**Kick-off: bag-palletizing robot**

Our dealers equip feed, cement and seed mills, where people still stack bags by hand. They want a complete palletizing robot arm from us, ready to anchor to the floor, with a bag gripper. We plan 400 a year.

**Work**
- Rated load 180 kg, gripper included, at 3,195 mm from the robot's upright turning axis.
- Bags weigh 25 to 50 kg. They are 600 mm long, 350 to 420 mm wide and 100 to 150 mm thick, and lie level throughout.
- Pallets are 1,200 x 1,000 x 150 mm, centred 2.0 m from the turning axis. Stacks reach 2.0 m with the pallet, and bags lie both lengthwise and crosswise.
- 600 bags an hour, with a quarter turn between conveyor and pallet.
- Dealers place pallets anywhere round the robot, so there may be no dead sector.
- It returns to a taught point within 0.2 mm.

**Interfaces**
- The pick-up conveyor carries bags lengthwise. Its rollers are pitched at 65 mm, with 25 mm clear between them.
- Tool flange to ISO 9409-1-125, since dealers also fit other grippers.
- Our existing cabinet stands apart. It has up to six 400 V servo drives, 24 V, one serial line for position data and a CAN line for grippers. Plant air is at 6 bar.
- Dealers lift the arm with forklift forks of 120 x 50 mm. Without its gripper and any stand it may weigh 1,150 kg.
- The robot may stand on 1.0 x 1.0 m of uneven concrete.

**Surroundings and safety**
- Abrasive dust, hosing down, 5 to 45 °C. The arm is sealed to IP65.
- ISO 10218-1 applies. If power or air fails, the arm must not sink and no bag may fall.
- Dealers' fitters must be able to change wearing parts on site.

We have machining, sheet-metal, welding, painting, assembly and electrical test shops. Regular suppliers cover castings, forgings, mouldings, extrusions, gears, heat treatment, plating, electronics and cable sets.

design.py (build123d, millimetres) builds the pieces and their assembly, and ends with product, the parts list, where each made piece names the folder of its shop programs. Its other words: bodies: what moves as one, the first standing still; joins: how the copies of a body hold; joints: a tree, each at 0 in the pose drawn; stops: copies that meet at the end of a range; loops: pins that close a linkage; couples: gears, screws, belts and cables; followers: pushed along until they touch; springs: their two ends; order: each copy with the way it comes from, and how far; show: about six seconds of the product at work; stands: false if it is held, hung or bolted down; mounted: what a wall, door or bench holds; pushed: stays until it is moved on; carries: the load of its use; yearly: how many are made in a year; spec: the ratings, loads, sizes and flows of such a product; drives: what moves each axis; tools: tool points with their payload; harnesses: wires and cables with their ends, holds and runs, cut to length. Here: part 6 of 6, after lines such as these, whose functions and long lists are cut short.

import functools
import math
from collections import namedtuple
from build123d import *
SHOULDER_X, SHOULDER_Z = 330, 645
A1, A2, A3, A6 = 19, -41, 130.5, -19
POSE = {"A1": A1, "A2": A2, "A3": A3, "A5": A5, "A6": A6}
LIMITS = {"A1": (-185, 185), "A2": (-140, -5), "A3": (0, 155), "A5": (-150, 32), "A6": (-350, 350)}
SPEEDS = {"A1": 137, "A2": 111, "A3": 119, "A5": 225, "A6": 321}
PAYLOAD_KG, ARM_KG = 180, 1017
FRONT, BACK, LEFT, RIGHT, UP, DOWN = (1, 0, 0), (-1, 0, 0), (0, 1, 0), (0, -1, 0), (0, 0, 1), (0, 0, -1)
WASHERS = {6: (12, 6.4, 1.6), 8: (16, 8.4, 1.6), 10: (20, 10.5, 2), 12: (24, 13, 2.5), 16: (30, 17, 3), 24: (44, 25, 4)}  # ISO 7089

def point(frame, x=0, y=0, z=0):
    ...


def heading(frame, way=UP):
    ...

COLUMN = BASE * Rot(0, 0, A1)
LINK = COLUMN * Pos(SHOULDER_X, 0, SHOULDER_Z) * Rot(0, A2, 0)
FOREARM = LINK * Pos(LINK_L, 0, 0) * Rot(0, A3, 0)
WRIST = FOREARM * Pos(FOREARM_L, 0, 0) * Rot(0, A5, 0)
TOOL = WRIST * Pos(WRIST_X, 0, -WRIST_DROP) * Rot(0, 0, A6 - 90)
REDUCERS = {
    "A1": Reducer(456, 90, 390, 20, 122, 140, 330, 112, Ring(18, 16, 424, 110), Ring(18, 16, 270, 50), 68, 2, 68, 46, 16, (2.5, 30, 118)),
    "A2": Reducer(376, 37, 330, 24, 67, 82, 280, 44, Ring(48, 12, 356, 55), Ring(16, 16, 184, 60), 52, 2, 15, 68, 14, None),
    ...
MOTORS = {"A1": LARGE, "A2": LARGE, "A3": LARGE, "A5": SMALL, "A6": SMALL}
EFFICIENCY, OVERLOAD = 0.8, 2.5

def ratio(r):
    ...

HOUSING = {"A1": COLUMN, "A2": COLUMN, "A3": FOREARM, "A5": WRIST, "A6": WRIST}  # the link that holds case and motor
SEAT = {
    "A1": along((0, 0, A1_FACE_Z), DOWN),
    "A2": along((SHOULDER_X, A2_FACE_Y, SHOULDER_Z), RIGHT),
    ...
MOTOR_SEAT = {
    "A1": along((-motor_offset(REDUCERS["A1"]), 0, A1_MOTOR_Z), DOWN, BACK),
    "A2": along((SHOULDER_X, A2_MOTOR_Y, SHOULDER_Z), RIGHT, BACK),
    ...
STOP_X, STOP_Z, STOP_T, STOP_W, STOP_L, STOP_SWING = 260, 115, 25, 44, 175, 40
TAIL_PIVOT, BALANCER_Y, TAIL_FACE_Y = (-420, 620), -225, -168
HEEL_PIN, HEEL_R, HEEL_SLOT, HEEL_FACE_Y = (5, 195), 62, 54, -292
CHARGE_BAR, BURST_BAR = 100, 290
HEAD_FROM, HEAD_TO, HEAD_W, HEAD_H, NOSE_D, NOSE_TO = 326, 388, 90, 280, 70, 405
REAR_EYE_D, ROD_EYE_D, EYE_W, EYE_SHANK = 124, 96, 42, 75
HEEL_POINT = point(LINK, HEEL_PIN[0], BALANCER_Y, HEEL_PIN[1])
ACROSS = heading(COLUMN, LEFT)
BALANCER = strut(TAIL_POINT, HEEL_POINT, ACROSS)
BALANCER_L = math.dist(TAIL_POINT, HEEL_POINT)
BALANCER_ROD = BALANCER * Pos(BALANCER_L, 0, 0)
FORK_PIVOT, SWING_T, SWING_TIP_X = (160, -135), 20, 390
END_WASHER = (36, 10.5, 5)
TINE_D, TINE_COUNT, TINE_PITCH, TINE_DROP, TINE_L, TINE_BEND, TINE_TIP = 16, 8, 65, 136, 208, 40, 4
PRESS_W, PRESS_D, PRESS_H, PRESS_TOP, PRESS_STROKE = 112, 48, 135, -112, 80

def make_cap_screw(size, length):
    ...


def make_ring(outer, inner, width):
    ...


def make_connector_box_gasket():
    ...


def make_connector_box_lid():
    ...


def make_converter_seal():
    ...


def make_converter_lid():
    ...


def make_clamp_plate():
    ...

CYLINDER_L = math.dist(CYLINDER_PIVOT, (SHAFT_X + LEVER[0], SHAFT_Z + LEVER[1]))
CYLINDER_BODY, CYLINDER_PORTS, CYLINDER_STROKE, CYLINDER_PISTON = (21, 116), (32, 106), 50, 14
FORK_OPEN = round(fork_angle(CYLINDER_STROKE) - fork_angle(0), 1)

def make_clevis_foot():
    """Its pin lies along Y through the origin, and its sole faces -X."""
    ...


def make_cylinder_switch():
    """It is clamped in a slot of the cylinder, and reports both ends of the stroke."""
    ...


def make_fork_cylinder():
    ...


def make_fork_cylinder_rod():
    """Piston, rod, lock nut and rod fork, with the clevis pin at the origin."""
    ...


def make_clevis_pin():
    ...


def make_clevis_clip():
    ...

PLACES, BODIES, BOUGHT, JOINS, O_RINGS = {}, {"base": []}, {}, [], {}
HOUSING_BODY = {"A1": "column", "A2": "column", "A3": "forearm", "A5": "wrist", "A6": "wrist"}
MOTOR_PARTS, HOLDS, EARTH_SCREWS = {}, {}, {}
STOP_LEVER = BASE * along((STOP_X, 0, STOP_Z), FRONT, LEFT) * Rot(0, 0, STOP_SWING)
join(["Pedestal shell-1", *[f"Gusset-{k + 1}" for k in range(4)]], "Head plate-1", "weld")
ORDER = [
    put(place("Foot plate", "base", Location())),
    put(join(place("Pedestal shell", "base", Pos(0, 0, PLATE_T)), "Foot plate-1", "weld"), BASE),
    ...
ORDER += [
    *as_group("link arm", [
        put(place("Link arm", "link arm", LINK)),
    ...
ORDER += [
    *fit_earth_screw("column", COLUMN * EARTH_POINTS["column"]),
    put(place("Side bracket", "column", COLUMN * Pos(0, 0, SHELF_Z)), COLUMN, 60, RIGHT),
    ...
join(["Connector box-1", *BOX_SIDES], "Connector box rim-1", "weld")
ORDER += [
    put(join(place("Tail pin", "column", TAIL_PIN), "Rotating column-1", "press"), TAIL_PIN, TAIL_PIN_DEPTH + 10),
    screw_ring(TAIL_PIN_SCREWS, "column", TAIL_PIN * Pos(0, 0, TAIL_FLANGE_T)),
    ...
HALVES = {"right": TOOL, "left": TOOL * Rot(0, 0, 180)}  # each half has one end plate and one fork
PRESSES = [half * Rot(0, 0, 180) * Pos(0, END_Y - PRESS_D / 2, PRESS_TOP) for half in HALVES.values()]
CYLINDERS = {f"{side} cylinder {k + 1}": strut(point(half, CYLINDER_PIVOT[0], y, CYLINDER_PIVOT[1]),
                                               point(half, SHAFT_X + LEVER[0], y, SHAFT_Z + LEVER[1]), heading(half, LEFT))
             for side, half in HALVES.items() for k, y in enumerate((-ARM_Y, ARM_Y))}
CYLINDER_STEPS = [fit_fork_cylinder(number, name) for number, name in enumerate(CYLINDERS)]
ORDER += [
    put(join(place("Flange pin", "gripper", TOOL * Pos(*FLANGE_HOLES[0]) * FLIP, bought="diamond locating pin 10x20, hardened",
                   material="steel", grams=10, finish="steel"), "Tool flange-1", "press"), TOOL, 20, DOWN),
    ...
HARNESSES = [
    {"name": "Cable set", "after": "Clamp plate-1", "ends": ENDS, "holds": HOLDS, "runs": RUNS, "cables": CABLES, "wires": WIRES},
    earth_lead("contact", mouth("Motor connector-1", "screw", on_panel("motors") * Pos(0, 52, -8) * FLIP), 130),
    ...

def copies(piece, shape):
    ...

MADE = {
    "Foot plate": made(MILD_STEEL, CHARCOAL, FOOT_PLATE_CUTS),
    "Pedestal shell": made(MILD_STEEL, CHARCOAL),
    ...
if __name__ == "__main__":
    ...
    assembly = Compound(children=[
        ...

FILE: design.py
        *copies("Shaft washer", make_ring(*END_WASHER)),  # Shaft washer
        *copies("Clevis foot", make_clevis_foot()),  # Clevis foot
        *copies("Fork cylinder", make_fork_cylinder()),  # Fork cylinder
        *copies("Fork cylinder rod", make_fork_cylinder_rod()),  # Fork cylinder rod
        *copies("Fork switch", make_cylinder_switch()),  # Fork switch
        *copies("Clevis pin", make_clevis_pin()),  # Clevis pin
        *copies("Clevis clip", make_clevis_clip()),  # Clevis clip
        *copies("Clamp plate", make_clamp_plate()),  # Clamp plate
        *copies("Converter seal", make_converter_seal()),  # Converter seal
        *copies("Converter lid", make_converter_lid()),  # Converter lid
        *copies("Connector box gasket", make_connector_box_gasket()),  # Connector box gasket
        *copies("Connector box lid", make_connector_box_lid()),  # Connector box lid
        *copies("Washer M6", make_ring(*WASHERS[6])),  # Washer M6
        *copies("Washer M8", make_ring(*WASHERS[8])),  # Washer M8
        *copies("Washer M12", make_ring(*WASHERS[12])),  # Washer M12
        *copies("Screw M3x6", make_cap_screw(3, 6)),  # Screw M3x6
        *copies("Screw M4x10", make_cap_screw(4, 10)),  # Screw M4x10
        *copies("Screw M5x12", make_cap_screw(5, 12)),  # Screw M5x12
        *copies("Screw M5x16", make_cap_screw(5, 16)),  # Screw M5x16
        *copies("Screw M6x16", make_cap_screw(6, 16)),  # Screw M6x16
        *copies("Screw M6x20", make_cap_screw(6, 20)),  # Screw M6x20
        *copies("Screw M6x40", make_cap_screw(6, 40)),  # Screw M6x40
        *copies("Screw M8x16", make_cap_screw(8, 16)),  # Screw M8x16
        *copies("Screw M8x20", make_cap_screw(8, 20)),  # Screw M8x20
        *copies("Screw M8x25", make_cap_screw(8, 25)),  # Screw M8x25
        *copies("Screw M8x30", make_cap_screw(8, 30)),  # Screw M8x30
        *copies("Screw M8x35", make_cap_screw(8, 35)),  # Screw M8x35
        *copies("Screw M8x40", make_cap_screw(8, 40)),  # Screw M8x40
        *copies("Screw M8x55", make_cap_screw(8, 55)),  # Screw M8x55
        *copies("Screw M8x60", make_cap_screw(8, 60)),  # Screw M8x60
        *copies("Screw M10x20", make_cap_screw(10, 20)),  # Screw M10x20
        *copies("Screw M10x25", make_cap_screw(10, 25)),  # Screw M10x25
        *copies("Screw M10x35", make_cap_screw(10, 35)),  # Screw M10x35
        *copies("Screw M10x50", make_cap_screw(10, 50)),  # Screw M10x50
        *copies("Screw M10x65", make_cap_screw(10, 65)),  # Screw M10x65
        *copies("Screw M10x90", make_cap_screw(10, 90)),  # Screw M10x90
        *copies("Screw M12x30", make_cap_screw(12, 30)),  # Screw M12x30
        *copies("Screw M12x35", make_cap_screw(12, 35)),  # Screw M12x35
        *copies("Screw M12x40", make_cap_screw(12, 40)),  # Screw M12x40
        *copies("Screw M12x55", make_cap_screw(12, 55)),  # Screw M12x55
        *copies("Screw M16x50", make_cap_screw(16, 50)),  # Screw M16x50
        *copies("Screw M16x60", make_cap_screw(16, 60)),  # Screw M16x60
        *copies("Screw M16x110", make_cap_screw(16, 110)),  # Screw M16x110
        *copies("Screw M16x130", make_cap_screw(16, 130)),  # Screw M16x130
    ])

CHAIN = (("A1", "base", "column", COLUMN, UP), ("A2", "column", "link arm", LINK, LEFT), ("A3", "link arm", "forearm", FOREARM, LEFT),
         ("A5", "forearm", "wrist", WRIST, LEFT), ("A6", "wrist", "gripper", TOOL, UP))
GRIPPER_KG, PEDESTAL_KG = 83, 480  # estimates


def hinge(name, on, moves, frame, way, **more):
    return {"name": name, "type": "hinge", "on": on, "moves": moves, "at": point(frame), "axis": heading(frame, way), **more}


def slide(name, on, moves, frame, way, travel):
    return {**hinge(name, on, moves, frame, way), "type": "slide", "range": travel}


def gear_train(axis):
    r = REDUCERS[axis]
    rotor, centre, output = (f"{axis} rotor", "input"), (f"{axis} centre gear", "centre"), (axis, "spur")
    first = r.first[2] / r.first[1] if r.first else 1
    stages = [(centre, output, ratio(r) / first), (rotor, centre, first)] if r.first else [(rotor, output, ratio(r))]
    return [{"follows": fast[0], "drive": slow[0], "ratio": round(step, 4), "unit": True,
             "between": [f"{axis} {fast[1]} gear-1", f"{axis} {slow[1]} gear-1"]} for fast, slow, step in stages]


def balancer_stroke(a2):
    heel = point(Pos(SHOULDER_X, 0, SHOULDER_Z) * Rot(0, a2, 0), HEEL_PIN[0], 0, HEEL_PIN[1])
    return math.dist(heel[::2], TAIL_PIVOT) - BALANCER_L


def arm_at(a1, a2, a3, a6):
    return {axis: value - POSE[axis] for axis, value in zip(POSE, (a1, a2, a3, -a2 - a3, a6))}


STROKES = [balancer_stroke(a2) for a2 in range(LIMITS["A2"][0], LIMITS["A2"][1] + 1)]
RATED = {axis: round(MOTORS[axis].torque * ratio(r) * EFFICIENCY, -1) for axis, r in REDUCERS.items()}

product = {
    "name": "Five-axis palletizing robot, 180 kg, with bag gripper",
    "yearly": 400,
    "pieces": {**{name: {"folder": name.lower().replace(" ", "_"), **piece} for name, piece in MADE.items()}, **BOUGHT},
    "bodies": BODIES,
    "joins": JOINS,
    "joints": [
        *[hinge(*link, range=[limit - POSE[link[0]] for limit in LIMITS[link[0]]]) for link in CHAIN],
        *[hinge(f"{axis} rotor", HOUSING_BODY[axis], f"{axis} rotor", HOUSING[axis] * MOTOR_SEAT[axis], DOWN if axis in ("A1", "A2") else UP)
          for axis in POSE],
        *[hinge(f"{axis} centre gear", HOUSING_BODY[axis], f"{axis} centre gear", HOUSING[axis] * SEAT[axis], way)
          for axis, way in (("A1", UP), ("A6", DOWN))],
        hinge("stop lever", "base", "stop lever", STOP_LEVER, UP, range=[-2 * STOP_SWING, 0]),
        hinge("balancer swing", "column", "balancer", BALANCER, LEFT, range=[-5, 30]),
        slide("balancer stroke", "balancer", "balancer rod", BALANCER_ROD, FRONT, [math.floor(min(STROKES)), math.ceil(max(STROKES))]),
        *[hinge(f"{side} fork", "gripper", f"{side} fork", half * Pos(FORK_PIVOT[0], 0, FORK_PIVOT[1]), RIGHT, range=[0, FORK_OPEN])
          for side, half in HALVES.items()],
        *[joint for name, frame in CYLINDERS.items() for joint in (
            hinge(name + " swing", "gripper", name, frame, LEFT, range=[-32, 2]),
            slide(name, name, name + " rod", frame, FRONT, [0, CYLINDER_STROKE]))],
        slide("top clamp", "gripper", "top clamp", PRESSES[0], DOWN, [0, PRESS_STROKE]),
    ],
    "loops": [
        {"between": ["balancer rod", "link arm"], "at": HEEL_POINT, "axis": ACROSS},
        *[{"between": [name + " rod", name.split()[0] + " fork"], "at": point(frame, CYLINDER_L), "axis": heading(frame, LEFT)}
          for name, frame in CYLINDERS.items()],
    ],
    "stops": [
        *[{"joint": "top clamp", "at": end, "between": ["Clamp cylinder rod-1", "Clamp cylinder-1"]} for end in (0, PRESS_STROKE)],
        *[{"joint": f"{side} fork", "at": end, "between": [f"Fork cylinder rod-{n}", f"Fork cylinder-{n}"]}
          for side, n in zip(HALVES, (1, 3)) for end in (0, FORK_OPEN)],
        *[{"joint": "stop lever", "at": -2 * STOP_SWING * k, "between": ["Stop lever-1", f"Stop buffer-{k + 1}"]} for k in (0, 1)],
    ],
    "followers": [{"joint": "stop lever", "between": ["Stop lever-1", "Stop dog-1"], "pushed": True}],
    "couples": [couple for axis in POSE for couple in gear_train(axis)],
    # The bellows only stretches; the spring is the gas in the accumulators
    "springs": [{"copy": "Bellows-1", "from": ["balancer rod", point(BALANCER_ROD, -EYE_SHANK)],
                 "to": ["balancer", point(BALANCER, HEAD_TO)]}],
    "drives": [
        *[{"joint": axis, "by": MOTOR_PARTS[axis][2:4], "rated": RATED[axis], "peak": RATED[axis] * OVERLOAD, "speed": SPEEDS[axis],
           "brake": True} for axis in POSE],
        *[{"joint": f"{side} fork", "by": [f"Fork cylinder-{n}", f"Fork cylinder rod-{n}"], "rated": 130, "peak": 150, "speed": 120}
          for side, n in zip(HALVES, (1, 3))],
        {"joint": "top clamp", "by": ["Clamp cylinder-1", "Clamp cylinder rod-1"], "rated": 200, "peak": 240, "speed": 300},
    ],
    "tools": [{"on": "Tool flange-1", "at": point(TOOL), "payload_kg": PAYLOAD_KG}],
    "carries": [{"on": [f"Tine-{k + 1}" for k in range(2 * TINE_COUNT)], "newtons": 500}],  # a 50 kg bag
    "harnesses": HARNESSES,
    "order": ORDER,
    "stands": False,
    "mounted": ["Foot plate-1"],
    "spec": {"grams": 1000 * (ARM_KG + GRIPPER_KG + PEDESTAL_KG), "mates": [["Tool flange-1", "PCD 125"]],
             "loads": [{"in": "Balancer barrel-1", "bar": BURST_BAR}]},
    "show": [
        {"move": {"top clamp": 60}, "seconds": 0.4},
        {"move": arm_at(A1, -80, 115, A6), "seconds": 1},
        {"move": arm_at(85, -50, 85, 95), "seconds": 1.2},
        {"move": arm_at(85, -25, 85, 95), "seconds": 0.8},
        {"move": {"right fork": FORK_OPEN, "left fork": FORK_OPEN, "top clamp": 0}, "seconds": 0.5},
        {"move": arm_at(70, -95, 105, 60), "seconds": 1},
        {"move": arm_at(A1, A2, A3, A6), "seconds": 1.3},
        {"move": {"right fork": 0, "left fork": 0}, "seconds": 0.4},
    ],
}
